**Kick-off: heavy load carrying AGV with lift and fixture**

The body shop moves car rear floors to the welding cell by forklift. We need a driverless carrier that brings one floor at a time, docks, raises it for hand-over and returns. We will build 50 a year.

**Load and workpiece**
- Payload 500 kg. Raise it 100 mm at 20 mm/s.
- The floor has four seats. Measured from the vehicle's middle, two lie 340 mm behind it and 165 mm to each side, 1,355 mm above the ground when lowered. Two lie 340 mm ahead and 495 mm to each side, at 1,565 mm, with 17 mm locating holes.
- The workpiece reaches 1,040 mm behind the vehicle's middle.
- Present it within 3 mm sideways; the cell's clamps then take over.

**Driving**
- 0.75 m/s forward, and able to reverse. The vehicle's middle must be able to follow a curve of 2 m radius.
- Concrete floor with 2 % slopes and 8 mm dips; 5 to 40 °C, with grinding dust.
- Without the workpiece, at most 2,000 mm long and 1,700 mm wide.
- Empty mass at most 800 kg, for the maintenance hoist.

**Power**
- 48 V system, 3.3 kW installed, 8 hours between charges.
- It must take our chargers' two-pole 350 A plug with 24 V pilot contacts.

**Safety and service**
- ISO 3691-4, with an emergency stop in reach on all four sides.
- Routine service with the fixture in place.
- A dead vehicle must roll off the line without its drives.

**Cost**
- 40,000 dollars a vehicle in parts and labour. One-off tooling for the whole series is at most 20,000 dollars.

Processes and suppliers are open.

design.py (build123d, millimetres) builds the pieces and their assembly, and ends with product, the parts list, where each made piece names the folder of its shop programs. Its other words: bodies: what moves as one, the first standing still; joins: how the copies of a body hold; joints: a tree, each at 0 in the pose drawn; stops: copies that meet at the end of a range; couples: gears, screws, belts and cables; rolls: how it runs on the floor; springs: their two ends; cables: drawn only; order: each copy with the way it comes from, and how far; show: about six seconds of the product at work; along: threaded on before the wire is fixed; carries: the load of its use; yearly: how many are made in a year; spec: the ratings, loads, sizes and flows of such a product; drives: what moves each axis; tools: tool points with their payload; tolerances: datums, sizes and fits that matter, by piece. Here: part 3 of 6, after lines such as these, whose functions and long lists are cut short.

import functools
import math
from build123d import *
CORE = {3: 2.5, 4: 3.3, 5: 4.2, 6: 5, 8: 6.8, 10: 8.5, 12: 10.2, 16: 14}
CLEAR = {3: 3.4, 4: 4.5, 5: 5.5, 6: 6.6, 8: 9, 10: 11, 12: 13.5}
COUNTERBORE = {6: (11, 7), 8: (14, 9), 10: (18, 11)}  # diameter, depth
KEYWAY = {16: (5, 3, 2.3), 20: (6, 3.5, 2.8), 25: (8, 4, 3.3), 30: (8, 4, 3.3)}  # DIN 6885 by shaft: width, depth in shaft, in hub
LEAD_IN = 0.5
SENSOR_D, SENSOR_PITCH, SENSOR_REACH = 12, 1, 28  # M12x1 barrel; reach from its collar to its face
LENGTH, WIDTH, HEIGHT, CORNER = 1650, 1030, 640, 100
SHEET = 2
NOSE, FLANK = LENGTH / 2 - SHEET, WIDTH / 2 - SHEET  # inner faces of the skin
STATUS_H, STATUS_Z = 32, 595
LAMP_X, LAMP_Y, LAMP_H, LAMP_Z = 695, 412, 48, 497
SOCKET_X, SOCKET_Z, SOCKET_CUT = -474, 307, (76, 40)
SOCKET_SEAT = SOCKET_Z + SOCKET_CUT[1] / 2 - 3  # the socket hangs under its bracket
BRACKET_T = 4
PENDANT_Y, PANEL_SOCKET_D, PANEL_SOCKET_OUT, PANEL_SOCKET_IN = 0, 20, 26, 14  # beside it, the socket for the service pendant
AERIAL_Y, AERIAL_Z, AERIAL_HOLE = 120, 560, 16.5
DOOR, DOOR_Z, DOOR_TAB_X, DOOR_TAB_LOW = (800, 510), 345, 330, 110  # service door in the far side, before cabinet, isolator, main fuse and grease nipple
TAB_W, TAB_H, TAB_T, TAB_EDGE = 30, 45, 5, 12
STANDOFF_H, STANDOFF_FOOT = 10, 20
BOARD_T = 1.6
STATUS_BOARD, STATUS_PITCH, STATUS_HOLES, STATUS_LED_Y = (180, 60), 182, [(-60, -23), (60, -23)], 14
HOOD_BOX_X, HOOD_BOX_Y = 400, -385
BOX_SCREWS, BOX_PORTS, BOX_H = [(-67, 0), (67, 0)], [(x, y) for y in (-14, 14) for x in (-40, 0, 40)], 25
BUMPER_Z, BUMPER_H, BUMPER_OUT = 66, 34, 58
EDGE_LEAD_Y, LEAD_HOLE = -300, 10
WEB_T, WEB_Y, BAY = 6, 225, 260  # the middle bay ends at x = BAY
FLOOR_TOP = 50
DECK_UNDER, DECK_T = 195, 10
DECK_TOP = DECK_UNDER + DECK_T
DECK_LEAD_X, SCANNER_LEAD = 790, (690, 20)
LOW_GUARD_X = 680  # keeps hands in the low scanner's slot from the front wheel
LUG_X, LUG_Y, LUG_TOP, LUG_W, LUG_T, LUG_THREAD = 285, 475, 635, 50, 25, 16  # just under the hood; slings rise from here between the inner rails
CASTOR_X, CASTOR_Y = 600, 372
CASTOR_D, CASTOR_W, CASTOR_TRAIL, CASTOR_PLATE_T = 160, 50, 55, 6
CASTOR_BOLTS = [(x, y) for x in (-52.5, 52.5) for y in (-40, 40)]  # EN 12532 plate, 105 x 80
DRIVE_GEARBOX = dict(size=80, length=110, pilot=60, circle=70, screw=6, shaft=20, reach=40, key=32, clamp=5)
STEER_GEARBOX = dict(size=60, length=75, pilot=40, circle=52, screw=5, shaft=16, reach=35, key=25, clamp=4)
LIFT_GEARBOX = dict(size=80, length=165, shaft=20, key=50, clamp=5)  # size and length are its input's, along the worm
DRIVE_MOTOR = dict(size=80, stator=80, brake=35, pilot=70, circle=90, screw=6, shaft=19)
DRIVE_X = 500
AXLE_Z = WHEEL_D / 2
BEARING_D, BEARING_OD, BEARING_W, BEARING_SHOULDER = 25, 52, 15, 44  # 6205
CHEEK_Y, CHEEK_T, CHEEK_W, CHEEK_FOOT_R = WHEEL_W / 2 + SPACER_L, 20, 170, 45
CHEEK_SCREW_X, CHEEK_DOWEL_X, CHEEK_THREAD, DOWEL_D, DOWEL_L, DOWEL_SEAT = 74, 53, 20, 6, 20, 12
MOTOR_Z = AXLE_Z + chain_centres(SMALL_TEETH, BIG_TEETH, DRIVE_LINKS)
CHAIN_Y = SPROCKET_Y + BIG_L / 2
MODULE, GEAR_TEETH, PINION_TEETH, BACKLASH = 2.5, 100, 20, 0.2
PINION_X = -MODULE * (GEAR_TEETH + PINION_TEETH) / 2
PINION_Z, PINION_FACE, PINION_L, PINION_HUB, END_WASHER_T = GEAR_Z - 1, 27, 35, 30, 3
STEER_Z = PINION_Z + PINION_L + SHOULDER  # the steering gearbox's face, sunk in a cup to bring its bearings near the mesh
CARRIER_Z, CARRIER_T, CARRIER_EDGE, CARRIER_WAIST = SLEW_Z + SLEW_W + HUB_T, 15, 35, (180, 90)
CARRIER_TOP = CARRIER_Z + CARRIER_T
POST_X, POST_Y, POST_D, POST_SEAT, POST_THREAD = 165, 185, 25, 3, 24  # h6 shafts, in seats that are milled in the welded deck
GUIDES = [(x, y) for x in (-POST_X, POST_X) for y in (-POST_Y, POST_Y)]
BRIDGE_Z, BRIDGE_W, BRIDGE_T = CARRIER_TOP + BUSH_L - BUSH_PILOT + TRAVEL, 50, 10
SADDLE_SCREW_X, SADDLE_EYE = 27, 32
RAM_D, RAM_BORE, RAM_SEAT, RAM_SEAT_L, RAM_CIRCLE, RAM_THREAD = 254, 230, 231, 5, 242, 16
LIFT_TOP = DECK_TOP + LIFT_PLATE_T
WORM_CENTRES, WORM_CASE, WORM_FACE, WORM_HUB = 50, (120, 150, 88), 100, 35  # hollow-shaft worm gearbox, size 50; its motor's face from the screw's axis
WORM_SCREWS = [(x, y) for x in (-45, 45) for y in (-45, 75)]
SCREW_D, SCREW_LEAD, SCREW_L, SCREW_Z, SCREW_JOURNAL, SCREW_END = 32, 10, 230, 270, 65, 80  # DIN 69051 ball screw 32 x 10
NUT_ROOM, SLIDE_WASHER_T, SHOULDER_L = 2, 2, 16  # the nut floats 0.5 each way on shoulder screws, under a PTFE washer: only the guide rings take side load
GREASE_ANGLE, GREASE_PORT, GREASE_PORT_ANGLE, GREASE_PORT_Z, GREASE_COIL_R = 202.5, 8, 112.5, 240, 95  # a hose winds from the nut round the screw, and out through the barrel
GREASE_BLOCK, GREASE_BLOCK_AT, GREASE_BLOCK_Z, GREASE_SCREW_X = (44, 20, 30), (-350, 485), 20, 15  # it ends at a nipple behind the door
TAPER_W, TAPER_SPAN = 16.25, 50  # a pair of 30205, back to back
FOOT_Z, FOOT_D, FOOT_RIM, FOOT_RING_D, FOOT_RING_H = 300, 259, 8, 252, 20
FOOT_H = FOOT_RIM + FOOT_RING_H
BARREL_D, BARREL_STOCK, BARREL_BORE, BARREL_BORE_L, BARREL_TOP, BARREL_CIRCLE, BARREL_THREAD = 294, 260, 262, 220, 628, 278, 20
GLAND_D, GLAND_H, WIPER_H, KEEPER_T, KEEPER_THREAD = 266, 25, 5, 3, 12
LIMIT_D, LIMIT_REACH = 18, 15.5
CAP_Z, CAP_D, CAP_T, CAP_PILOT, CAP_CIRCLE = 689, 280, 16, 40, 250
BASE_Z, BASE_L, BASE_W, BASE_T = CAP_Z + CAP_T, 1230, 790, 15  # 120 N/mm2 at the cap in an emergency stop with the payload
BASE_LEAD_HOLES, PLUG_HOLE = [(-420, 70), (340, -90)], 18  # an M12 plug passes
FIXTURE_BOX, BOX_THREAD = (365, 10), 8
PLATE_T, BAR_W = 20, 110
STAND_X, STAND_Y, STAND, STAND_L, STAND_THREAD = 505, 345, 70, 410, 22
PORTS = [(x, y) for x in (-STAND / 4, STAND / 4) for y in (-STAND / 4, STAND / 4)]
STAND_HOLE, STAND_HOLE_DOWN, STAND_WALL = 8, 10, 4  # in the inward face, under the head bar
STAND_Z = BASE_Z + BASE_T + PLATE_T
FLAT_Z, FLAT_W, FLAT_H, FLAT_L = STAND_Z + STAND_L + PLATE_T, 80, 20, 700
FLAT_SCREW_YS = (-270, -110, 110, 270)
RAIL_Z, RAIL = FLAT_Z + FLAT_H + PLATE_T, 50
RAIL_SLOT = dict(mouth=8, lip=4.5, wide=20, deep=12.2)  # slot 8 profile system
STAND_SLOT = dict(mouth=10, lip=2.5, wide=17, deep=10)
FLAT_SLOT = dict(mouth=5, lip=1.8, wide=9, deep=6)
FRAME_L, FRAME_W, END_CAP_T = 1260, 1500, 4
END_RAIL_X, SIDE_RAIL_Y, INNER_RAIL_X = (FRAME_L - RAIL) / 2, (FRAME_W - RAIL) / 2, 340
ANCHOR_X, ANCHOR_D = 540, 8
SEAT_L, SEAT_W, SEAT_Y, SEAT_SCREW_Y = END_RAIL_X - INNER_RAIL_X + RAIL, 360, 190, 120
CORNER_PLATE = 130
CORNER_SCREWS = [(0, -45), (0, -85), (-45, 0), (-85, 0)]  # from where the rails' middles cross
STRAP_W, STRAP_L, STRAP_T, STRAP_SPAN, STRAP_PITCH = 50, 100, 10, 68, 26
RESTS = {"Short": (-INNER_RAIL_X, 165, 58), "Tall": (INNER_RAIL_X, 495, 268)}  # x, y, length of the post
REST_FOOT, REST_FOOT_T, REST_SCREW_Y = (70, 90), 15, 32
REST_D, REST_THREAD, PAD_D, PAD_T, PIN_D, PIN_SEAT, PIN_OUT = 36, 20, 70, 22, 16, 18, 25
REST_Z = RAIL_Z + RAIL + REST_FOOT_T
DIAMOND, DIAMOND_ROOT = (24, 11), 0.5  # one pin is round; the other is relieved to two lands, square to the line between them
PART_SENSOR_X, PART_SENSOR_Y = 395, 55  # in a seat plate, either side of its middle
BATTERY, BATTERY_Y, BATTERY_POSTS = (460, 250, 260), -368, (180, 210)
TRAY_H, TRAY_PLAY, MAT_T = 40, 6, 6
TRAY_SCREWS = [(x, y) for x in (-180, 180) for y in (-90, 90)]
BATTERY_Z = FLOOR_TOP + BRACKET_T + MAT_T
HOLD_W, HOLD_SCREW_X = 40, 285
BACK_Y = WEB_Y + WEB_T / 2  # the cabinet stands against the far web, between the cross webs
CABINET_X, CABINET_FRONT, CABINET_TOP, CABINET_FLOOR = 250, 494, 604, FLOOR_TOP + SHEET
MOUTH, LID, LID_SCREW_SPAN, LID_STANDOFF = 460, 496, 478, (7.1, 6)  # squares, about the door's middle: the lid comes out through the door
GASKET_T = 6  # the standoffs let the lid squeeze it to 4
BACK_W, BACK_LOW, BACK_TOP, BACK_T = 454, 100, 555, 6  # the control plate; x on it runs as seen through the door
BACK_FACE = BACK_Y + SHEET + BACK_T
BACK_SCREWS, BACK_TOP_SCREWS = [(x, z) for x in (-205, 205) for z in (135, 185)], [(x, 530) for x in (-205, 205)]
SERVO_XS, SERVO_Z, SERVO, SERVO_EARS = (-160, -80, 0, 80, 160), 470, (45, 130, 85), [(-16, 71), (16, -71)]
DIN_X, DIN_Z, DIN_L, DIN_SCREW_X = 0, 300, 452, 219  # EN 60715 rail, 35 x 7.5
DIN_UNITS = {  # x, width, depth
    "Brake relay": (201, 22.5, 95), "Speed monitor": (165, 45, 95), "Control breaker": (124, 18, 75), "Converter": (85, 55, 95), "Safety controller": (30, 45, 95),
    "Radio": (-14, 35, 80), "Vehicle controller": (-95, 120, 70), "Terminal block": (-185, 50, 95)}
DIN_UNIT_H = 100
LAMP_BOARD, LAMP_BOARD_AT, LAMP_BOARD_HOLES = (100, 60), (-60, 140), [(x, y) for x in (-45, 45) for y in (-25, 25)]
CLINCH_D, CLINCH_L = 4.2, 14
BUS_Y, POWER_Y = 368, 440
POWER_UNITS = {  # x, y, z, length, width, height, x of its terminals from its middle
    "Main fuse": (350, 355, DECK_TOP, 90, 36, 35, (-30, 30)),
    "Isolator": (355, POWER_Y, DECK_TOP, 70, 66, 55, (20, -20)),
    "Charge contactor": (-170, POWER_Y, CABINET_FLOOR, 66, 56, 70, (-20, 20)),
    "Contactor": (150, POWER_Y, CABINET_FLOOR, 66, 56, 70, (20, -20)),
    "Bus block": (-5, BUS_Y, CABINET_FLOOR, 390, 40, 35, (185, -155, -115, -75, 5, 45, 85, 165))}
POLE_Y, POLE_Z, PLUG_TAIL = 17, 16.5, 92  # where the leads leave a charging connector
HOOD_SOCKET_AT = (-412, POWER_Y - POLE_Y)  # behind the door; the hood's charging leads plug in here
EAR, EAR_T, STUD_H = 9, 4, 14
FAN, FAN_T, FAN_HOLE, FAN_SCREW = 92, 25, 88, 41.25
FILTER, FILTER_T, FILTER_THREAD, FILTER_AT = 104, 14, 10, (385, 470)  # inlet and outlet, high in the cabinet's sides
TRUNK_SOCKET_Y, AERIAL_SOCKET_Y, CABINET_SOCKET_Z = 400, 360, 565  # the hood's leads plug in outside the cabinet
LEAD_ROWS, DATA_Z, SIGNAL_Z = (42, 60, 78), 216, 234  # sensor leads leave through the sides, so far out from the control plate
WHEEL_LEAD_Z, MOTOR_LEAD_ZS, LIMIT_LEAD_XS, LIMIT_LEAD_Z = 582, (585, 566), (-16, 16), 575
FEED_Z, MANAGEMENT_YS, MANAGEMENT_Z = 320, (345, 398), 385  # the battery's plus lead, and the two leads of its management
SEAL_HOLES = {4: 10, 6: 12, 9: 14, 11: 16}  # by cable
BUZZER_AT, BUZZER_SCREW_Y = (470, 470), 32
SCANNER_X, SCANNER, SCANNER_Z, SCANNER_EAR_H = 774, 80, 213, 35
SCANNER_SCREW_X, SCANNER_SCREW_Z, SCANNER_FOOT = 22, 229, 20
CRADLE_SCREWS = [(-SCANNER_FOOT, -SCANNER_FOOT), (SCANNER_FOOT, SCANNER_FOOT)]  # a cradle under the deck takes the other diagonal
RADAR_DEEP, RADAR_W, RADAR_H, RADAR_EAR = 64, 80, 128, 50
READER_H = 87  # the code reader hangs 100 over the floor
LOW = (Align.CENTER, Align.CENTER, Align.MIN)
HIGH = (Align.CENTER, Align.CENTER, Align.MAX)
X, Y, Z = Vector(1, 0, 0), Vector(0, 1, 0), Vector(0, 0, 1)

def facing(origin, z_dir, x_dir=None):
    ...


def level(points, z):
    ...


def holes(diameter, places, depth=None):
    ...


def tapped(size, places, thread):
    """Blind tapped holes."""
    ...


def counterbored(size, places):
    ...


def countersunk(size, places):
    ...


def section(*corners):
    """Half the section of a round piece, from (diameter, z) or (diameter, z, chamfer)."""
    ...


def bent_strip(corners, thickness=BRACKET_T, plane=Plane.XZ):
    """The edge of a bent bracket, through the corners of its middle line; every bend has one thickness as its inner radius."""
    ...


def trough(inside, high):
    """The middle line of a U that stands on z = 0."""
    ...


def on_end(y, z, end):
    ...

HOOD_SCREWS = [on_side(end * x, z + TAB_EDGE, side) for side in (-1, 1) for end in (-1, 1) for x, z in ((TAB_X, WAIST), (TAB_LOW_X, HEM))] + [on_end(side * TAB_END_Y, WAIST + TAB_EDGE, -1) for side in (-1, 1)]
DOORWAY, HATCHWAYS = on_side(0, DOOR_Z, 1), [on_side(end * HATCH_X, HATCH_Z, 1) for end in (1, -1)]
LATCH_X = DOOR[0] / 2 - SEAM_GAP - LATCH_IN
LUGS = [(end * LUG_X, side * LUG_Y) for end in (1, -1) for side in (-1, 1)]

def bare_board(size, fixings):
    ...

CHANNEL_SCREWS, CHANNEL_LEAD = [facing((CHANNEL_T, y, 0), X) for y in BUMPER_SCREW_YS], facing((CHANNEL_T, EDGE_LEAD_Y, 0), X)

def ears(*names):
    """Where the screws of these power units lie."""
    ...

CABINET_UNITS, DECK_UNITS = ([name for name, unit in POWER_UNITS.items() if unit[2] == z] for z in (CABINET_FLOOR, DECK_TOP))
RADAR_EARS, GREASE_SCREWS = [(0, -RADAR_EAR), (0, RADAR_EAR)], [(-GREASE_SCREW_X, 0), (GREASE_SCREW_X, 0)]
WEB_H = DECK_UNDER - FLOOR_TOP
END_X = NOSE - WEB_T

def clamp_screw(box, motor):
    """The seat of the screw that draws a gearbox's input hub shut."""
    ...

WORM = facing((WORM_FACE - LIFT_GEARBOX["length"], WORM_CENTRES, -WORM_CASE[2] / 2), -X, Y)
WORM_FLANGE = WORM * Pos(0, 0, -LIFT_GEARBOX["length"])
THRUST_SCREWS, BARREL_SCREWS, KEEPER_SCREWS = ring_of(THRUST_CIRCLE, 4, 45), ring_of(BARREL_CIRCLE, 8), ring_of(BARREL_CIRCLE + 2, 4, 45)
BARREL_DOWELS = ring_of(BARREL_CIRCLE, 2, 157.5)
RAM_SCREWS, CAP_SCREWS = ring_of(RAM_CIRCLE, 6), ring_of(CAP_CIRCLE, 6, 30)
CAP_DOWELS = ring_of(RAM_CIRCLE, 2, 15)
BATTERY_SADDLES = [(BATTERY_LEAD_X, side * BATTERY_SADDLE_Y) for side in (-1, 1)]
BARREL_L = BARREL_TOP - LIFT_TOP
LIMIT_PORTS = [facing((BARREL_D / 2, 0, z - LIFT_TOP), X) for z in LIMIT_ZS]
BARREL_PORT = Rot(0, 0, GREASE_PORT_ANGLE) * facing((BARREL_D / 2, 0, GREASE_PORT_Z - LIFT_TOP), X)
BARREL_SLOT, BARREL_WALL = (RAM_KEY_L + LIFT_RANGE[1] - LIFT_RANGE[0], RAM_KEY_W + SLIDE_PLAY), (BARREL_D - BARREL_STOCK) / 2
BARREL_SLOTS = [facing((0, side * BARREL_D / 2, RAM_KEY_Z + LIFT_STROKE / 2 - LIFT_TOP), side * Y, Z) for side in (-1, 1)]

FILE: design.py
def make_barrel():
    with BuildPart() as barrel:
        revolve(section((BARREL_BORE, 0, 1), (BARREL_D, 0), (BARREL_D, BARREL_L), (GLAND_D, BARREL_L, LEAD_IN), (GLAND_D, BARREL_L - GLAND_H), (BARREL_STOCK, BARREL_L - GLAND_H), (BARREL_STOCK, BARREL_BORE_L), (BARREL_BORE, BARREL_BORE_L)), Axis.Z)
        tapped(8, [facing((x, y, 0), -Z) for x, y in BARREL_SCREWS], BARREL_THREAD)
        tapped(5, level(KEEPER_SCREWS, BARREL_L), KEEPER_THREAD)
        holes(DOWEL_D, [facing((x, y, 0), -Z) for x, y in BARREL_DOWELS], DOWEL_SEAT)
        holes(LIMIT_D, LIMIT_PORTS, 2 * BARREL_WALL)
        holes(GREASE_PORT, [BARREL_PORT], 2 * BARREL_WALL)
        for slot in BARREL_SLOTS:
            with BuildSketch(Plane(slot)):
                SlotOverall(*BARREL_SLOT)
            extrude(amount=-2 * BARREL_WALL, mode=Mode.SUBTRACT)
    return barrel.part


def make_gland_keeper():
    with BuildPart() as keeper:
        Cylinder(BARREL_D / 2, KEEPER_T, align=LOW)
        Hole(RAM_D / 2 + 1)
        holes(CLEAR[5], KEEPER_SCREWS)
    return keeper.part


# ======== Fixture
BAR_PORTS = [(x, side * STAND_Y + y) for side in (-1, 1) for x, y in PORTS]
STAND_SCREWS = [(end * STAND_X + x, y) for end in (-1, 1) for x, y in BAR_PORTS]
FLAT_SCREWS = [(0, y) for y in FLAT_SCREW_YS]
FIXTURE_BOX_SCREWS = [(FIXTURE_BOX[0] + x, FIXTURE_BOX[1] + y) for x, y in BOX_SCREWS]


def make_base_plate():
    with BuildPart() as plate:
        Box(BASE_L, BASE_W, BASE_T, align=LOW)
        Hole(CAP_PILOT / 2)
        holes(CLEAR[8], CAP_SCREWS)
        holes(DOWEL_D, CAP_DOWELS)
        countersunk(8, [facing((x, y, 0), -Z) for x, y in STAND_SCREWS])
        holes(PLUG_HOLE, BASE_LEAD_HOLES)
        tapped(3, level(FIXTURE_BOX_SCREWS, BASE_T), BOX_THREAD)
    return plate.part


def make_foot_bar():
    with BuildPart() as bar:
        Box(BAR_W, BASE_W, PLATE_T, align=LOW)
        holes(CLEAR[8], BAR_PORTS)
    return bar.part


def make_head_bar():
    with BuildPart() as bar:
        Box(BAR_W, BASE_W, PLATE_T, align=LOW)
        countersunk(8, level(BAR_PORTS, PLATE_T))
        holes(8, FLAT_SCREWS)
    return bar.part


def profile_outline(wide, high, slot, across, up):
    """The outline of a T-slot profile: slots at across in its top and bottom, and at up in its sides."""
    mouth, lip, room, deep = slot["mouth"] / 2, slot["lip"], slot["wide"] / 2, slot["deep"]
    half = [(mouth, 0), (mouth, lip), (room, lip), (room, deep - room + mouth), (mouth, deep)]
    groove = [(-s, d) for s, d in half] + half[::-1]
    points = []
    for turn, (length, out, slots) in enumerate([(wide, high, across), (high, wide, up)] * 2):
        side = [(1 - length / 2, 0), *[(at + s, d) for at in slots for s, d in groove], (length / 2 - 1, 0)]
        points += [tuple(Vector(s, d - out / 2).rotate(Axis.Z, 90 * turn))[:2] for s, d in side]
    return points


def square(x, y, wide, high):
    return [(x - wide / 2, y - high / 2), (x + wide / 2, y - high / 2), (x + wide / 2, y + high / 2), (x - wide / 2, y + high / 2)]


# outline, hollows, screw ports and their bore
STAND_PROFILE = (profile_outline(STAND, STAND, STAND_SLOT, (-STAND / 4, STAND / 4), (-STAND / 4, STAND / 4)),
                 [[(6, -31), (6, -18), (18, -6), (31, -6), (31, 6), (18, 6), (6, 18), (6, 31), (-6, 31), (-6, 18), (-18, 6), (-31, 6), (-31, -6), (-18, -6), (-6, -18), (-6, -31)]], PORTS, CORE[8])
RAIL_PROFILE = (profile_outline(RAIL, RAIL, RAIL_SLOT, (0,), (0,)), [square(x, y, 9, 9) for x in (-17.5, 17.5) for y in (-17.5, 17.5)], [(0, 0)], 20)
FLAT_PROFILE = (profile_outline(FLAT_W, FLAT_H, FLAT_SLOT, (-30, -10, 10, 30), (0,)), [square(x, 0, 5, 14) for x in (-20, 0, 20)], [(x, 0) for x in (-30, -10, 10, 30)], CORE[5])


def profile(shape, length):
    outline, hollows, ports, bore = shape
    with BuildPart() as bar:
        with BuildSketch():
            Polygon(*outline, align=None)
            for hollow in hollows:
                Polygon(*hollow, align=None, mode=Mode.SUBTRACT)
            with Locations(*ports):
                Circle(bore / 2, mode=Mode.SUBTRACT)
        extrude(amount=length / 2, both=True)
    return bar.part


STAND_HOLE_AT = facing((0, -STAND / 2, STAND_L / 2 - STAND_HOLE_DOWN), -Y)


def make_stand_post():
    with BuildPart() as post:
        add(profile(STAND_PROFILE, STAND_L))
        holes(8, level(PORTS, -STAND_L / 2) + level(PORTS, STAND_L / 2), STAND_THREAD)
        holes(STAND_HOLE, [STAND_HOLE_AT], STAND_WALL + 1)
    return post.part


def make_slot_cover():
    """A black strip that closes a slot in a post; the post's face lies on y = 0."""
    mouth, lip = STAND_SLOT["mouth"] / 2, STAND_SLOT["lip"]
    half = [(mouth + 0.8, 0.6), (mouth + 0.8, 0), (mouth, 0), (mouth, -lip), (mouth + 0.6, -lip), (mouth, -lip - 2), (mouth - 1, -lip - 2), (mouth - 1, -0.6)]
    with BuildPart() as cover:
        with BuildSketch():
            Polygon(*[(-x, y) for x, y in half], *half[::-1], align=None)
        extrude(amount=STAND_L / 2, both=True)
    return cover.part


FLAT_HOLES = [facing((0, FLAT_H / 2, y), Y) for y in FLAT_SCREW_YS]


def make_flat_profile():
    with BuildPart() as flat:
        add(profile(FLAT_PROFILE, FLAT_L))
        holes(CLEAR[8], FLAT_HOLES)
    return flat.part


def make_flat_end_cap():
    _, _, ports, bore = FLAT_PROFILE
    with BuildPart() as cap:
        with BuildSketch():
            RectangleRounded(FLAT_W, FLAT_H, 3)
        extrude(amount=END_CAP_T)
        fillet(cap.edges().group_by(Axis.Z)[-1], 2)
        with Locations(ports[0], ports[-1]):
            Cylinder(bore / 2 + 0.04, 8, align=HIGH)
    return cap.part


END_RAIL_L, SIDE_RAIL_L, INNER_RAIL_L = FRAME_W - 2 * END_CAP_T, FRAME_L - 2 * RAIL, FRAME_W - 2 * RAIL


def make_end_rail():
    return profile(RAIL_PROFILE, END_RAIL_L)


def make_inner_rail():
    return profile(RAIL_PROFILE, INNER_RAIL_L)


ANCHORS = [facing((RAIL / 2, 0, end * ANCHOR_X), X) for end in (-1, 1)]


def make_side_rail():
    with BuildPart() as rail:
        add(profile(RAIL_PROFILE, SIDE_RAIL_L))
        holes(ANCHOR_D, ANCHORS)
    return rail.part


def make_end_cap():
    plug = RAIL_PROFILE[3] + 0.1
    with BuildPart() as cap:
        with BuildSketch():
            RectangleRounded(RAIL, RAIL, 2)
        extrude(amount=END_CAP_T)
        revolve(section((14, 0), (14, -12), (plug, -12, 1), (plug, 0)), Axis.Z)
    return cap.part


SEAT_X = (FRAME_L - SEAT_L) / 2
SEAT_DOWN = [(STAND_X - SEAT_X, y - SEAT_Y) for y in FLAT_SCREW_YS if y > 0]
SEAT_UP = [(x - SEAT_X, side * SEAT_SCREW_Y) for x in (END_RAIL_X, INNER_RAIL_X) for side in (-1, 1)]
SEAT_SENSORS = [(PART_SENSOR_X - SEAT_X, side * PART_SENSOR_Y) for side in (1, -1)]


def make_seat_plate():
    """Lies on a stand, and carries an end rail and an inner rail."""
    with BuildPart() as plate:
        Box(SEAT_L, SEAT_W, PLATE_T, align=LOW)
        countersunk(8, level(SEAT_DOWN, PLATE_T))
        countersunk(8, [facing((x, y, 0), -Z) for x, y in SEAT_UP])
        holes(SENSOR_D, SEAT_SENSORS)
    return plate.part


def make_corner_plate():
    with BuildPart() as plate:
        with Locations((RAIL / 2, RAIL / 2)):
            Box(CORNER_PLATE, CORNER_PLATE, PLATE_T, align=(Align.MAX, Align.MAX, Align.MIN))
        countersunk(8, [facing((x, y, 0), -Z) for x, y in CORNER_SCREWS])
    return plate.part


STRAP_SCREWS = [(-STRAP_PITCH / 2, 0), (STRAP_PITCH / 2, 0), (0, STRAP_PITCH - STRAP_SPAN), (0, -STRAP_SPAN)]


def make_joint_strap():
    with BuildPart() as strap:
        with BuildSketch():
            with Locations((0, -STRAP_SPAN / 2)):
                RectangleRounded(STRAP_W, STRAP_L, 3)
        extrude(amount=STRAP_T)
        holes(CLEAR[8], STRAP_SCREWS)
    return strap.part


REST_SCREWS = [(0, -REST_SCREW_Y), (0, REST_SCREW_Y)]


def make_rest_foot():
    with BuildPart() as foot:
        Box(*REST_FOOT, REST_FOOT_T, align=LOW)
        counterbored(8, [facing((0, 0, 0), -Z)] + level(REST_SCREWS, REST_FOOT_T))
    return foot.part


def rest_post(length):
    with BuildPart() as post:
        revolve(section((0, 0), (REST_D, 0, LEAD_IN), (REST_D, length, LEAD_IN), (0, length)), Axis.Z)
        tapped(8, [facing((0, 0, 0), -Z)], REST_THREAD)
        holes(PIN_D, [(0, 0, length)], PIN_SEAT + 2)
    return post.part


def make_short_rest():
    return rest_post(RESTS["Short"][2])


def make_tall_rest():
    return rest_post(RESTS["Tall"][2])


def make_rest_pad():
    with BuildPart() as pad:
        revolve(section((PIN_D, 0), (PAD_D, 0), (PAD_D, PAD_T, 2), (PIN_D, PAD_T, LEAD_IN)), Axis.Z)
    return pad.part


PIN_FIT, PIN_HOLD, PIN_TIP, PIN_NOSE = PIN_D + 0.04, 16.5, 6, 14  # it widens within the pad's lead-in, and plays 0.25 each way in the workpiece's hole


def make_locating_pin():
    top = PAD_T + PIN_OUT
    with BuildPart() as pin:
        revolve(section((0, -PIN_SEAT), (PIN_FIT, -PIN_SEAT, 1), (PIN_FIT, PAD_T - 0.4), (PIN_HOLD, PAD_T - 0.1), (PIN_HOLD, top - PIN_NOSE), (PIN_TIP, top), (0, top)), Axis.Z)
    return pin.part


DIAMOND_CORNERS = [(DIAMOND[0] / 2, 0), (0, -DIAMOND[1] / 2), (-DIAMOND[0] / 2, 0), (0, DIAMOND[1] / 2)]


def make_diamond_pin():
    with BuildPart() as relief:
        with BuildSketch(Plane.XY.offset(PAD_T)):
            Circle(PIN_D)
            Polygon(*DIAMOND_CORNERS[::-1], align=None, mode=Mode.SUBTRACT)
        extrude(amount=PIN_OUT)
        fillet(relief.edges().group_by(Axis.Z)[0].filter_by(GeomType.LINE), DIAMOND_ROOT)
    with BuildPart() as pin:
        add(make_locating_pin())
        add(relief.part, mode=Mode.SUBTRACT)
    return pin.part


# ======== The workpiece: a car's rear floor, with its front toward -x
FLOOR_WALL = 3
SILL_Y, SILL_W, FLOOR_RAIL_Y, FLOOR_RAIL_W, FLOOR_JOINT_X = 700, 100, RESTS["Tall"][1], 80, -240
SEAT_REST_Z, RAIL_REST_Z = (REST_Z + RESTS[kind][2] + PAD_T for kind in ("Short", "Tall"))
SILL_CREST = [(-300, 1687), (-347, 1631), (-393, 1592), (-450, 1560), (-516, 1539), (-587, 1531), (-952, 1525)]
SILL_SIDE = [(-935, 1320), (-380, 1315), (-345, 1291), (-295, 1288), (-259, 1330), (-231, 1652), (-265, 1686), *SILL_CREST]
HEEL_SIDE = [(-1050, 1330), (-560, 1325), (-480, SEAT_REST_Z), (FLOOR_JOINT_X, SEAT_REST_Z), (FLOOR_JOINT_X, 1512), (-1050, 1520)]
HEEL_PLAN = [(-1040, 760), (-935, -690), (FLOOR_JOINT_X, -690), (FLOOR_JOINT_X, 760)]
KICK_SIDE = [(-725, 1500), (FLOOR_JOINT_X, 1500), (FLOOR_JOINT_X, 1585), (-300, 1592), (-480, 1640), (-562, 1680), (-625, 1692), (-712, 1676)]
FLOOR_RAIL_TOP = [(836, 1675), (26, 1680), (-85, 1663), (FLOOR_JOINT_X - 5, 1590)]
FLOOR_RAIL_SIDE = [(FLOOR_JOINT_X - 5, 1420), (-90, 1496), (92, RAIL_REST_Z), (760, RAIL_REST_Z), (777, 1482), (836, 1482), *FLOOR_RAIL_TOP]
WELL_SIDE = [(FLOOR_JOINT_X - 5, SEAT_REST_Z + 5), (-32, 1316), (250, 1322), (395, 1335), (710, 1379), (750, 1379), (802, 1499), (815, 1666), (27, 1670), (-84, 1654), (FLOOR_JOINT_X - 5, 1582)]


def side_view(points, y=0, inset=0):
    with BuildSketch(Plane.XZ.offset(-y)) as view:
        Polygon(*points, align=None)
        if inset:
            offset(amount=-inset, kind=Kind.INTERSECTION)
    return view.sketch


def flange_under(crest, depth):
    return side_view(crest + [(x, z - depth) for x, z in reversed(crest)])


def floor_sill():
    with BuildPart() as sill:
        extrude(side_view(SILL_SIDE), SILL_W / 2 - 10, both=True)
        extrude(flange_under(SILL_CREST, 16), SILL_W / 2, both=True)  # door flange
        with BuildSketch(Plane.XZ):  # swages
            with Locations((-730, 1398)):
                RectangleRounded(300, 86, 8)
            with Locations((-905, 1423)):
                RectangleRounded(56, 140, 18)
                RectangleRounded(28, 90, 10, mode=Mode.SUBTRACT)
            with Locations((-533, 1424), (-463, 1429), (-402, 1438)):
                SlotOverall(140, 34, rotation=90)
            with Locations((-340, 1510), (-338, 1392), (-302, 1499)):
                Circle(16)
            with Locations((-267, 1488)):
                Rectangle(22, 290)
            with Locations((-600, 1335)):
                Rectangle(660, 24)
        extrude(amount=SILL_W / 2, both=True)
        extrude(side_view(SILL_SIDE, inset=FLOOR_WALL), SILL_W / 2 - 10 - FLOOR_WALL, both=True, mode=Mode.SUBTRACT)
    return sill.part


def floor_heel(inset):
    with BuildPart() as heel:
        extrude(side_view(HEEL_SIDE, inset=inset), FRAME_W, both=True)
        with BuildSketch():
            Polygon(*HEEL_PLAN, align=None)
            if inset:
                offset(amount=-inset, kind=Kind.INTERSECTION)
        extrude(amount=2000, both=True, mode=Mode.INTERSECT)
    return heel.part

def floor_seat_pan():
    kick = FLOOR_RAIL_Y + FLOOR_RAIL_W / 2 + 5
    with BuildPart() as pan:
        extrude(side_view(KICK_SIDE), kick, both=True)
        fillet(pan.edges().filter_by(lambda edge: abs(edge.center().Y) > 1 and edge.center().Z > 1580 and edge.center().X < FLOOR_JOINT_X - 1), 14)
        add(floor_heel(0))
        with Locations(*[(-718, y, 1592) for y in (-240, 140, 455)]):  # beads
            Box(20, 30, 160)
        with Locations(*[(-700, y, 1684) for y in (-410, -130, 0, 500)]):  # seat catches
            Box(30, 26, 26)
        with BuildSketch(Plane.XZ.offset(385)):  # belt bracket
            Polygon((-325, 1590), (-301, 1585), (-282, 1688), (-267, 1688), (-261, 1580), (-241, 1580), (-248, 1713), (-291, 1718), align=None)
        extrude(amount=20, both=True)
        add(floor_heel(FLOOR_WALL), mode=Mode.SUBTRACT)
        extrude(side_view(KICK_SIDE, inset=2 * FLOOR_WALL), kick - 2 * FLOOR_WALL, both=True, mode=Mode.SUBTRACT)
        with Locations(*[(-718, y, 1577) for y in (-460, 35, 500)]):
            Box(30, 44, 22, mode=Mode.SUBTRACT)
        with BuildSketch(Plane.YZ.offset(-980)):  # mouth of the tunnel
            Polygon((-90, 1336), (250, 1336), (200, 1511), (20, 1511), align=None)
        extrude(amount=40, both=True, mode=Mode.SUBTRACT)
    return pan.part


def floor_rear_pan():
    well = FLOOR_RAIL_Y - FLOOR_RAIL_W / 2 - 60
    with BuildPart() as pan:
        extrude(side_view(WELL_SIDE), well, both=True)
        fillet(pan.edges().filter_by(lambda edge: abs(edge.center().Y) > 1 and edge.center().Z < 1385), 18)
        with BuildSketch(Plane.XZ):  # beads and the seam of the spare wheel's well
            with Locations((495, 1405), (618, 1415)):
                SlotOverall(64, 10, rotation=90)
            with Locations((720, 1480)):
                SlotOverall(156, 18, rotation=90)
        extrude(amount=well + 5, both=True)
        extrude(flange_under(FLOOR_RAIL_TOP, 14), FLOOR_RAIL_Y + FLOOR_RAIL_W / 2 + 12, both=True)  # boot floor and its flange
        for side in (-1, 1):
            extrude(side_view(FLOOR_RAIL_SIDE, side * FLOOR_RAIL_Y), FLOOR_RAIL_W / 2, both=True)
            with BuildSketch(Plane.XZ.offset(side * FLOOR_RAIL_Y)):  # spring seat and hanger
                with Locations((185, 1618)):
                    RectangleRounded(112, 100, 14)
                with Locations((590, 1618)):
                    RectangleRounded(34, 100, 8)
            extrude(amount=FLOOR_RAIL_W / 2 + 16, both=True)
            with Locations((215, side * FLOOR_RAIL_Y, RAIL_REST_Z)):  # the spring's spigot
                Cylinder(14, 20, align=HIGH)
        for side in (-1, 1):
            extrude(side_view(FLOOR_RAIL_SIDE, side * FLOOR_RAIL_Y, FLOOR_WALL), FLOOR_RAIL_W / 2 - FLOOR_WALL, both=True, mode=Mode.SUBTRACT)
            holes(PIN_D + 1, [(RESTS["Tall"][0], side * FLOOR_RAIL_Y, RAIL_REST_Z)], 10)
            holes(16, [facing((x, side * (FLOOR_RAIL_Y + FLOOR_RAIL_W / 2), 1618), Y) for x in (275, 390, 760)], 10)
        extrude(side_view(WELL_SIDE, inset=8), well - 8, both=True, mode=Mode.SUBTRACT)
    return pan.part


def make_car_floor():
    with BuildPart() as floor:
        add(floor_seat_pan())
        add(floor_rear_pan())
        with Locations((0, -SILL_Y), (0, SILL_Y)):
            add(floor_sill())
    return floor.part


# ======== Electrics
TRAY_L, TRAY_W = BATTERY[0] + 2 * TRAY_PLAY, BATTERY[1] + 2 * TRAY_PLAY
BATTERY_TOP = BATTERY_Z + BATTERY[2]
BATTERY_POST_Y, BATTERY_LUG_Z, BATTERY_SOCKET_X = 95, 16, 120
TRAY_LINE, CRADLE_LINE = trough(TRAY_W, TRAY_H), trough(SCANNER, SCANNER_EAR_H)
HOLD_LEG, HOLD_TOP = (BATTERY[0] + 3 * BRACKET_T) / 2, BATTERY_TOP - DECK_TOP + BRACKET_T / 2
HOLD_HALF = [(HOLD_LEG, HOLD_TOP), (HOLD_LEG, BRACKET_T / 2), (HOLD_SCREW_X + 15, BRACKET_T / 2)]
HOLD_LINE = [(-x, z) for x, z in reversed(HOLD_HALF)] + HOLD_HALF


def make_battery_tray():
    """A channel, open at its ends, with x across the vehicle."""
    with BuildPart() as tray:
        extrude(bent_strip(TRAY_LINE), TRAY_L / 2, both=True)
        holes(CLEAR[6], [(y, x) for x, y in TRAY_SCREWS])
    return tray.part


def make_battery_mat():
    with BuildPart() as mat:
        with BuildSketch():
            RectangleRounded(*BATTERY[:2], 10)
        extrude(amount=MAT_T)
        holes(20, TRAY_SCREWS)
    return mat.part


def make_battery():
    with BuildPart() as battery:
        Box(*BATTERY, align=LOW)
        fillet(battery.edges().filter_by(Axis.Z), 8)
        with Locations(*[(x, BATTERY_POST_Y, BATTERY[2]) for x in BATTERY_POSTS]):  # shrouded terminals
            Box(24, 36, 2 * BATTERY_LUG_Z - 4, align=LOW)
        with Locations((BATTERY_SOCKET_X, BATTERY_POST_Y, BATTERY[2])):  # sockets of its management
            Box(20, 36, 2 * BATTERY_LUG_Z - 4, align=LOW)
        with Locations((0, 0, BATTERY[2])), GridLocations(0, 150, 1, 2):  # handles
            Box(140, 14, 36, align=LOW)
            Box(116, 14, 26, align=LOW, mode=Mode.SUBTRACT)
    return battery.part


def make_battery_strap():
    """Its feet lie on z = 0."""
    with BuildPart() as strap:
        extrude(bent_strip(HOLD_LINE), HOLD_W / 2, both=True)
        holes(CLEAR[8], [(-HOLD_SCREW_X, 0), (HOLD_SCREW_X, 0)])
    return strap.part


SERVO_SCREWS = [(x + across, SERVO_Z + along) for x in SERVO_XS for across, along in SERVO_EARS]
DIN_SCREWS = [(DIN_X + side * DIN_SCREW_X, DIN_Z) for side in (-1, 1)]
CLINCHES = [(LAMP_BOARD_AT[0] + x, LAMP_BOARD_AT[1] + y) for x, y in LAMP_BOARD_HOLES]


def make_control_plate():
    """Drawn lying on its back, with y as the height above the floor."""
    with BuildPart() as plate:
        with BuildSketch(), Locations((0, BACK_LOW)):
            RectangleRounded(BACK_W, BACK_TOP - BACK_LOW, 5, align=(Align.CENTER, Align.MIN))
        extrude(amount=BACK_T)
        holes(CLEAR[6], BACK_SCREWS)
        holes(5, BACK_TOP_SCREWS)
        holes(4, SERVO_SCREWS + DIN_SCREWS)
        holes(CLINCH_D, CLINCHES)
    return plate.part


SERVO_MOTOR_PLUG, SERVO_ENCODER_PLUG = (0, SERVO[1] / 2 + 8, 66), (0, SERVO[1] / 2 + 8, 42)
SERVO_POWER_PLUG, SERVO_BUS_PLUGS = (0, -45, SERVO[2] + 8), [(-10, 20, SERVO[2] + 8), (10, 20, SERVO[2] + 8)]
SERVO_SPEED_PLUG, SERVO_BRAKE_PLUG = (0, -SERVO[1] / 2 - 8, 30), (0, -SERVO[1] / 2 - 8, 74)  # one repeats the encoder's signals; the other takes the brake's own supply


def make_servo_drive():
    with BuildPart() as drive:
        Box(SERVO[0], SERVO[1] + 24, 3, align=LOW)
        Box(*SERVO, align=LOW)
        with Locations((SERVO[0] / 2, 0, SERVO[2] / 2)), Locations(*[(0, 0, 10 * k) for k in range(-3, 4)]):  # fins
            Box(12, SERVO[1], 5, mode=Mode.SUBTRACT)
        with Locations(SERVO_MOTOR_PLUG, SERVO_ENCODER_PLUG):
            Box(20, 8, 14, align=(Align.CENTER, Align.MAX, Align.CENTER))
        with Locations(SERVO_SPEED_PLUG, SERVO_BRAKE_PLUG):
            Box(20, 8, 14, align=(Align.CENTER, Align.MIN, Align.CENTER))
        with Locations(SERVO_POWER_PLUG, *SERVO_BUS_PLUGS):
            Box(14, 20, 8, align=HIGH)
        holes(CLEAR[4], SERVO_EARS)
    return drive.part


def make_din_rail():
    with BuildPart() as rail:
        with BuildSketch(Plane.YZ):
            Polygon((-13.5, 0), (13.5, 0), (13.5, 6.5), (17.5, 6.5), (17.5, 7.5), (12.5, 7.5), (12.5, 1), (-12.5, 1), (-12.5, 7.5), (-17.5, 7.5), (-17.5, 6.5), (-13.5, 6.5), align=None)
        extrude(amount=DIN_L / 2, both=True)
        holes(CLEAR[4], [(-DIN_SCREW_X, 0), (DIN_SCREW_X, 0)])
    return rail.part


def make_din_unit(name):
    """A module whose spring foot clips over the rail's edges, with a row of plugs above and below."""
    _, wide, deep = DIN_UNITS[name]
    with BuildPart() as unit:
        with Locations((0, 0, 3)):
            Box(wide, DIN_UNIT_H - 16, deep - 3, align=LOW)
        chamfer(unit.edges().filter_by(Axis.X).group_by(Axis.Z)[-1], 6)
        with Locations((0, 0, 35)):
            Box(wide - 6, DIN_UNIT_H, deep - 42, align=LOW)
        Box(wide, 34, 7.5, align=LOW, mode=Mode.SUBTRACT)
        with Locations((0, 0, 6.5)):
            Box(wide, 35, 1, align=LOW, mode=Mode.SUBTRACT)
    return unit.part


def make_lamp_board():
    return bare_board(LAMP_BOARD, LAMP_BOARD_HOLES)


def make_power_unit(name):
    *_, length, wide, high, terminals = POWER_UNITS[name]
    with BuildPart() as unit:
        Box(length, wide, high, align=LOW)
        fillet(unit.edges().filter_by(Axis.Z), wide / 3)
        with BuildSketch():
            SlotCenterToCenter(wide + 2 * EAR, 14, rotation=90)
        extrude(amount=EAR_T)
        with Locations(*[(x, 0, high) for x in terminals]):  # shrouded studs
            Cylinder(9, STUD_H, align=LOW)
        if name == "Isolator":
            with Locations((0, 0, high)):
                Box(10, 50, 24, align=LOW)
        holes(CLEAR[5], [(0, -wide / 2 - EAR), (0, wide / 2 + EAR)])
    return unit.part


FAN_SCREWS = [(x, y) for x in (-FAN_SCREW, FAN_SCREW) for y in (-FAN_SCREW, FAN_SCREW)]


def make_fan():
    with BuildPart() as fan:
        with BuildSketch():
            RectangleRounded(FAN, FAN, 5)
            Circle(FAN_HOLE / 2, mode=Mode.SUBTRACT)
            Circle(18)
        extrude(amount=FAN_T)
        with PolarLocations(30, 7), Locations(Location((0, 0, FAN_T / 2), (35, 0, 0))):
            Box(30, 20, 1.5)
        holes(CLEAR[4], FAN_SCREWS)
    return fan.part


def make_air_filter():
    """It lies on the wall, with its gasket."""
    with BuildPart() as frame:
        with BuildSketch():
            RectangleRounded(FILTER, FILTER, 6)
        extrude(amount=FILTER_T)
        chamfer(frame.edges().group_by(Axis.Z)[-1], 2)
        Cylinder(FAN_HOLE / 2, FILTER_T - 2, align=LOW, mode=Mode.SUBTRACT)
        with BuildSketch(Plane.XY.offset(FILTER_T)), GridLocations(0, 10, 1, 7):
            SlotOverall(70, 7)
        extrude(amount=-4, mode=Mode.SUBTRACT)
        holes(4, FAN_SCREWS, FILTER_THREAD)
    return frame.part


def in_side(end, y, z):
    """On the outside of the cabinet's front (1) or rear (-1) side."""
    return facing((end * CABINET_X, y, z), end * X, end * Y)


def in_back(x, z):
    return facing((x, BACK_Y, z), -Y, X)


EYE_Z, CHARGE_Z = LIFT_TOP + SADDLE_EYE, DECK_TOP + POLE_Z
FILTERS, TRUNK_SOCKETS = ([in_side(end, *at) for end in (1, -1)] for at in (FILTER_AT, (TRUNK_SOCKET_Y, CABINET_SOCKET_Z)))
AERIAL_SOCKET, AERIAL_SOCKET_D = in_side(1, AERIAL_SOCKET_Y, CABINET_SOCKET_Z), 16
SEALS = {  # every lead enters by a membrane grommet of its own; by cable
    11: [in_side(1, POWER_Y, FEED_Z), in_side(1, BUS_Y, EYE_Z)] + [in_side(-1, HOOD_SOCKET_AT[1] + side * POLE_Y, CHARGE_Z) for side in (-1, 1)],
    9: [in_side(end, BACK_FACE + SERVO_MOTOR_PLUG[2], WHEEL_LEAD_Z) for end in (1, -1)] + [in_back(x, MOTOR_LEAD_ZS[0]) for x in SERVO_XS[1:4]],
    6: [in_side(end, BACK_FACE + SERVO_ENCODER_PLUG[2], WHEEL_LEAD_Z) for end in (1, -1)] + [in_back(x, MOTOR_LEAD_ZS[1]) for x in SERVO_XS[1:4]]
    + [in_side(end, BACK_FACE + out, DATA_Z) for end in (1, -1) for out in LEAD_ROWS] + [in_side(1, MANAGEMENT_YS[0], MANAGEMENT_Z)],
    4: [in_side(end, BACK_FACE + out, SIGNAL_Z) for end, rows in ((1, LEAD_ROWS), (-1, LEAD_ROWS[1:])) for out in rows] + [in_back(x, LIMIT_LEAD_Z) for x in LIMIT_LEAD_XS]
    + [in_side(1, MANAGEMENT_YS[1], MANAGEMENT_Z), in_side(-1, HOOD_SOCKET_AT[1], CHARGE_Z)]}
SHELL_LINE = [(side * (CABINET_X - SHEET / 2), y) for side, ys in ((-1, 1), (1, -1)) for y in (CABINET_FRONT - SHEET, BACK_Y + SHEET / 2)[::ys]]
FRONT_LINE = [(BACK_Y, FLOOR_TOP + SHEET / 2), (CABINET_FRONT - SHEET / 2, FLOOR_TOP + SHEET / 2), (CABINET_FRONT - SHEET / 2, CABINET_TOP - SHEET / 2), (BACK_Y, CABINET_TOP - SHEET / 2)]
CABINET_MOUTH = facing((0, CABINET_FRONT, DOOR_Z), Y, -X)
LID_STEPS = [LID_SCREW_SPAN * k / 6 for k in (-3, -1, 1, 3)]
LID_SCREWS = [(x, y) for x in LID_STEPS for y in LID_STEPS if max(abs(x), abs(y)) == LID_SCREW_SPAN / 2]


def make_cabinet_shell():
    """Back and sides, in one bent sheet."""
    with BuildPart() as shell:
        extrude(bent_strip(SHELL_LINE, SHEET, Plane.XY.offset(CABINET_FLOOR)), CABINET_TOP - SHEET - CABINET_FLOOR, dir=Z)
        fillet(shell.edges().filter_by(Axis.X).group_by(Axis.Y)[-1], SHEET)  # these corners lie in the front's bends
        for d, places in SEALS.items():
            holes(SEAL_HOLES[d], places, 2 * SHEET)
        holes(FAN_HOLE, FILTERS, 2 * SHEET)
        holes(CLEAR[4], [place * Pos(x, y) for place in FILTERS for x, y in FAN_SCREWS], 2 * SHEET)
        holes(PANEL_SOCKET_D + 0.5, TRUNK_SOCKETS, 2 * SHEET)
        holes(AERIAL_HOLE, [AERIAL_SOCKET], 2 * SHEET)
        holes(CLEAR[6], [in_back(x, z) for x, z in BACK_SCREWS], 2 * SHEET)
        holes(CLEAR[5], [in_back(x, z) for x, z in BACK_TOP_SCREWS], 2 * SHEET)
    return shell.part


def make_cabinet_front():
    """Floor, front and roof, in one bent sheet; it is welded to the shell all round."""
    with BuildPart() as front:
        extrude(bent_strip(FRONT_LINE, SHEET, Plane.YZ), CABINET_X, both=True)
        with BuildSketch(Plane(CABINET_MOUTH)):
            RectangleRounded(MOUTH, MOUTH, 3)
        extrude(amount=-SHEET, mode=Mode.SUBTRACT)
        holes(LID_STANDOFF[0], [CABINET_MOUTH * Pos(x, y) for x, y in LID_SCREWS], 2 * SHEET)
        holes(CLEAR[5] + 0.5, level(ears(*CABINET_UNITS), CABINET_FLOOR), 2 * SHEET)
    return front.part


def make_cabinet_gasket():
    with BuildPart() as gasket:
        with BuildSketch():
            RectangleRounded(LID, LID, 9)
            RectangleRounded(MOUTH, MOUTH, 3, mode=Mode.SUBTRACT)
        extrude(amount=GASKET_T)
        holes(LID_STANDOFF[0] + 0.4, LID_SCREWS)
    return gasket.part


def make_cabinet_lid():
    with BuildPart() as lid:
        with BuildSketch():
            RectangleRounded(LID, LID, 9)
        extrude(amount=SHEET)
        holes(CLEAR[4], LID_SCREWS)
    return lid.part


def make_buzzer():
    with BuildPart() as buzzer:
        with BuildSketch():
            SlotCenterToCenter(2 * BUZZER_SCREW_Y, 14)
        extrude(amount=EAR_T)
        Cylinder(25, 28, align=LOW)
        holes(10, [(0, 0, 28)], 5)
        holes(CLEAR[4], [(-BUZZER_SCREW_Y, 0), (BUZZER_SCREW_Y, 0)])
    return buzzer.part


SCANNER_SCREWS = [facing((x, side * SCANNER / 2, SCANNER_SCREW_Z - SCANNER_Z), side * Y) for side in (-1, 1) for x in (-SCANNER_SCREW_X, SCANNER_SCREW_X)]


def make_scanner():
    """It scans 50 above its underside."""
    with BuildPart() as scanner:
        with BuildSketch():
            RectangleRounded(SCANNER, SCANNER, 8)
        extrude(amount=34)
        revolve(section((0, 34), (60, 34), (72, 68), (76, 68), (76, 80, 3), (0, 80)), Axis.Z)
        holes(5, SCANNER_SCREWS, 10)
    return scanner.part


def make_radar():
    """It looks along +x, and stands on two ears; its plug is on top."""
    with BuildPart() as radar:
        with BuildSketch():
            RectangleRounded(RADAR_DEEP, RADAR_W, 5)
        extrude(amount=RADAR_H)
        with BuildSketch():
            SlotCenterToCenter(2 * RADAR_EAR, 14, rotation=90)
        extrude(amount=EAR_T)
        with Locations((RADAR_DEEP / 2, 0, RADAR_H - 36)):  # radome
            Box(8, 60, 60)
        holes(CLEAR[5], RADAR_EARS)
    return radar.part


def make_code_reader():
    """It looks along +z, and takes a scanner's cradle."""
    with BuildPart() as reader:
        with BuildSketch():
            RectangleRounded(SCANNER, SCANNER, 8)
        extrude(amount=READER_H)
        chamfer(reader.edges().group_by(Axis.Z)[-1], 3)
        holes(56, [(0, 0, READER_H)], 2)  # lens and ring light
        holes(5, SCANNER_SCREWS, 10)
    return reader.part


def make_scanner_bracket():
    """A cradle, with x across the vehicle."""
    with BuildPart() as bracket:
        extrude(bent_strip(CRADLE_LINE), SCANNER / 2 - 5, both=True)
        holes(CLEAR[6], CRADLE_SCREWS)
        holes(CLEAR[5] + 0.5, [facing((0, side * SCANNER_SCREW_X, SCANNER_SCREW_Z - DECK_TOP), X) for side in (-1, 1)])  # play to level it
    return bracket.part


# ======== Where every copy stands
ENDS = [Rot(0, 0, 0), Rot(0, 0, 180)]  # front, rear
QUARTERS = [Rot(0, 0, 0), Rot(180, 0, 0), Rot(0, 180, 0), Rot(0, 0, 180)]
MODULES = [end * Pos(DRIVE_X, 0, 0) for end in ENDS]
FLIP = Rot(180, 0, 0)


def within(frames, places):
    return [frame * place for frame in frames for place in places]


def up(points, z):
    return [Pos(x, y, z) for x, y in points]


def down(points, z):
    return [Pos(x, y, z) * FLIP for x, y in points]


def key_seat(shaft, middle):
    return facing((shaft / 2 - KEYWAY[shaft][1], 0, middle), X, Z)


def along_axle(y):
    return facing((0, y, AXLE_Z), -Y, Z)


def on_back(x, z, out=0):
    """On the control plate's face, with y up."""
    return facing((-x, BACK_FACE + out, z), Y, -X)


def slot_nut(screw, clamped, groove):
    """The nut that a screw meets in a rail, behind so much clamped metal; the groove runs along the given way."""
    way = screw.z_axis.direction
    return facing(screw.position - way * (clamped + RAIL_SLOT["lip"]), way, groove)


HOOD_UNDER = HEIGHT - SHEET
CASTORS = [Pos(end * CASTOR_X, side * CASTOR_Y, DECK_UNDER) * Rot(0, 0, 180) for end in (1, -1) for side in (-1, 1)]
LAMPS = [Pos(0, 0, LAMP_Z) * quarter for quarter in QUARTERS]  # two in front, two behind
STATUS_BOARDS = [on_end(k * STATUS_PITCH, STATUS_Z - STATUS_LED_Y, -1) * Pos(0, 0, -SHEET - STANDOFF_H - BOARD_T) for k in (-1, 0, 1)]
HOOD_BOXES = [facing((end * HOOD_BOX_X, HOOD_BOX_Y, HOOD_UNDER - STANDOFF_H), -Z, end * X) for end in (1, -1)]
LATCH = DOORWAY * Pos(LATCH_X, 0, 0)
SOCKET, HOOD_SOCKET = facing((SOCKET_X, -FLANK, SOCKET_SEAT), -Z, Y), Pos(*HOOD_SOCKET_AT, DECK_TOP)
BUMPERS = within(ENDS, [Pos(LENGTH / 2, 0, BUMPER_Z)])
CRADLE_FEET = [Pos(SCANNER_X, 0, DECK_TOP), *within(ENDS, [Pos(SCANNER_X, 0, DECK_UNDER) * FLIP])]  # slot scanner, low scanner, code reader
CRADLES, CRADLED = within(CRADLE_FEET, [Rot(0, 0, 90)]), within(CRADLE_FEET, [Pos(0, 0, SCANNER_Z - DECK_TOP)])
GEARBOXES, WORM_BOX = within(MODULES, [facing((0, -CHEEK_Y - CHEEK_T, MOTOR_Z), -Y, Z)]), Pos(0, 0, DECK_TOP)
MOTORS = within(GEARBOXES, [Pos(0, 0, -DRIVE_GEARBOX["length"])]) + [WORM_BOX * WORM_FLANGE]  # front, rear, lift
SMALL_SPROCKETS = within(GEARBOXES, [Pos(0, 0, CHAIN_Y - CHEEK_Y - CHEEK_T) * FLIP])
BALL_SCREW = facing((0, 0, SCREW_Z), Z, -X)
MESH_TURN = 180 / PINION_TEETH
STEER_BOXES = within(MODULES, [Pos(PINION_X, 0, STEER_Z) * FLIP])
STEER_OUTPUTS = within(STEER_BOXES, [Rot(0, 0, -MESH_TURN)])
STEER_MOTORS = within(STEER_BOXES, [Pos(0, 0, -STEER_GEARBOX["length"]) * Rot(0, 0, 180)])
PINIONS = within(MODULES, [Pos(PINION_X, 0, PINION_Z) * Rot(0, 0, MESH_TURN)])
AXLE_BEARINGS = within(MODULES, [along_axle(-CHEEK_Y), along_axle(CHEEK_Y + BEARING_W)])
TAPERS = [Pos(0, 0, SCREW_Z - TAPER_W), Pos(0, 0, SCREW_Z - TAPER_SPAN + TAPER_W) * FLIP]
BUSHES = within(within(MODULES, up(GUIDES, CARRIER_TOP)), [Pos(), Pos(0, 0, -CARRIER_T) * FLIP * Rot(0, 0, 45)])
BRIDGES = within(MODULES, [Pos(0, side * POST_Y, BRIDGE_Z) for side in (-1, 1)])
SADDLES = within(BRIDGES[1:3], [Pos(0, 0, BRIDGE_T)]) + up(BATTERY_SADDLES, LIFT_TOP)
RAM, BARREL, BALL_NUT = Pos(0, 0, FOOT_Z + FOOT_H), Pos(0, 0, LIFT_TOP), Pos(0, 0, FOOT_Z - SLIDE_WASHER_T)
GREASE_POINT = Pos(*GREASE_BLOCK_AT, DECK_TOP)
FILTER_BACKS, CABINET_LID = within(FILTERS, [Pos(0, 0, -SHEET) * FLIP]), CABINET_MOUTH * Pos(0, 0, LID_STANDOFF[1] - SHEET)
STAND_POSTS = within(ENDS, [Pos(STAND_X, side * STAND_Y, STAND_Z + STAND_L / 2) * Rot(0, 0, turn) for side, turn in ((-1, 180), (1, 0))])
BASE_TOP, SEAT_Z, RAIL_MID, RAIL_TOP = BASE_Z + BASE_T, FLAT_Z + FLAT_H, RAIL_Z + RAIL / 2, RAIL_Z + RAIL
SEATS = within(ENDS, [Pos(SEAT_X, side * SEAT_Y, SEAT_Z) for side in (-1, 1)])
CORNER_PLATES = [Pos(x * END_RAIL_X, y * SIDE_RAIL_Y, SEAT_Z) * Rot(0, 0, 90 * k) for k, (x, y) in enumerate([(1, 1), (-1, 1), (-1, -1), (1, -1)])]
STRAPS = within(ENDS, [Pos(end * INNER_RAIL_X, SIDE_RAIL_Y, RAIL_Z - STRAP_T) for end in (-1, 1)])
REST_FEET = [Pos(x, side * y, RAIL_TOP) for x, y, _ in RESTS.values() for side in (-1, 1)]
REST_TOPS = [Pos(x, side * y, REST_Z + length) for x, y, length in RESTS.values() for side in (-1, 1)]
M8_SINK = COUNTERBORE[8][1]
SEAT_RAIL_SCREWS, CORNER_RAIL_SCREWS = within(SEATS, down(SEAT_UP, 0)), within(CORNER_PLATES, down(CORNER_SCREWS, 0))
STRAP_RAIL_SCREWS = within(STRAPS, down(STRAP_SCREWS, 0))
REST_RAIL_SCREWS = within(REST_FEET, up(REST_SCREWS, REST_FOOT_T - M8_SINK))
RAIL_SCREWS = [(screw, clamped) for screws, clamped in ((SEAT_RAIL_SCREWS + CORNER_RAIL_SCREWS, PLATE_T), (STRAP_RAIL_SCREWS, STRAP_T), (REST_RAIL_SCREWS, REST_FOOT_T - M8_SINK)) for screw in screws]

AT = {
    # chassis
    "Floor plate": [Pos(0, 0, FLOOR_TOP - WEB_T)],
    "Long web": [facing((0, side * WEB_Y + WEB_T / 2, 0), -Y, X) for side in (-1, 1)],
    "Cross web": within(ENDS, [facing((BAY - WEB_T, 0, 0), X, Y)]),
    "End plate": within(ENDS, [facing((END_X, 0, 0), X, Y)]),
    "Wheel guard": [facing((LOW_GUARD_X, 0, FLOOR_TOP + WEB_H / 2), X, Y)],
    "Deck": within(ENDS, [Pos(0, 0, DECK_UNDER)]),
    "Front skirt": ENDS[:1], "Skirt": ENDS[1:],
    "Hood tab": within(HOOD_SCREWS, [Pos(0, 0, -SHEET - TAB_T)]),
    "Lifting post": up(LUGS, DECK_TOP), "Lifting lug": up(LUGS, LUG_TOP - LUG_T),
    "Castor plate": CASTORS, "Castor fork": CASTORS, "Castor wheel": CASTORS,
    "Castor bolt": within(CASTORS, up(CASTOR_BOLTS, DECK_T)),
    "Castor nut": within(CASTORS, down(CASTOR_BOLTS, -CASTOR_PLATE_T)),
    "Bumper channel": BUMPERS, "Safety edge": BUMPERS,
    "Bumper screw": within(BUMPERS, CHANNEL_SCREWS),
    "Lead bush": within(ENDS, [facing((END_X, EDGE_LEAD_Y, BUMPER_Z), -X)]) + within(ENDS, [Pos(DECK_LEAD_X, EDGE_LEAD_Y, DECK_TOP)]) + within(ENDS, up([SCANNER_LEAD], DECK_TOP)),
    # gearmotors
    "Drive gearbox": GEARBOXES, "Drive gearbox output": GEARBOXES, "Drive gearbox input": GEARBOXES,
    "Lift gearbox": [WORM_BOX], "Lift gearbox output": [WORM_BOX * Rot(0, 0, 180)], "Lift gearbox input": [WORM_BOX * WORM],
    "Lift gearbox screw": down(WORM_SCREWS, DECK_TOP - WORM_CASE[2]),
    "Drive motor": MOTORS, "Drive motor rotor": MOTORS, "Drive motor brake": MOTORS, "Drive motor encoder": MOTORS,
    "Drive clamp screw": within(GEARBOXES, [clamp_screw(DRIVE_GEARBOX, DRIVE_MOTOR)]) + [WORM_BOX * WORM * clamp_screw(LIFT_GEARBOX, DRIVE_MOTOR)],
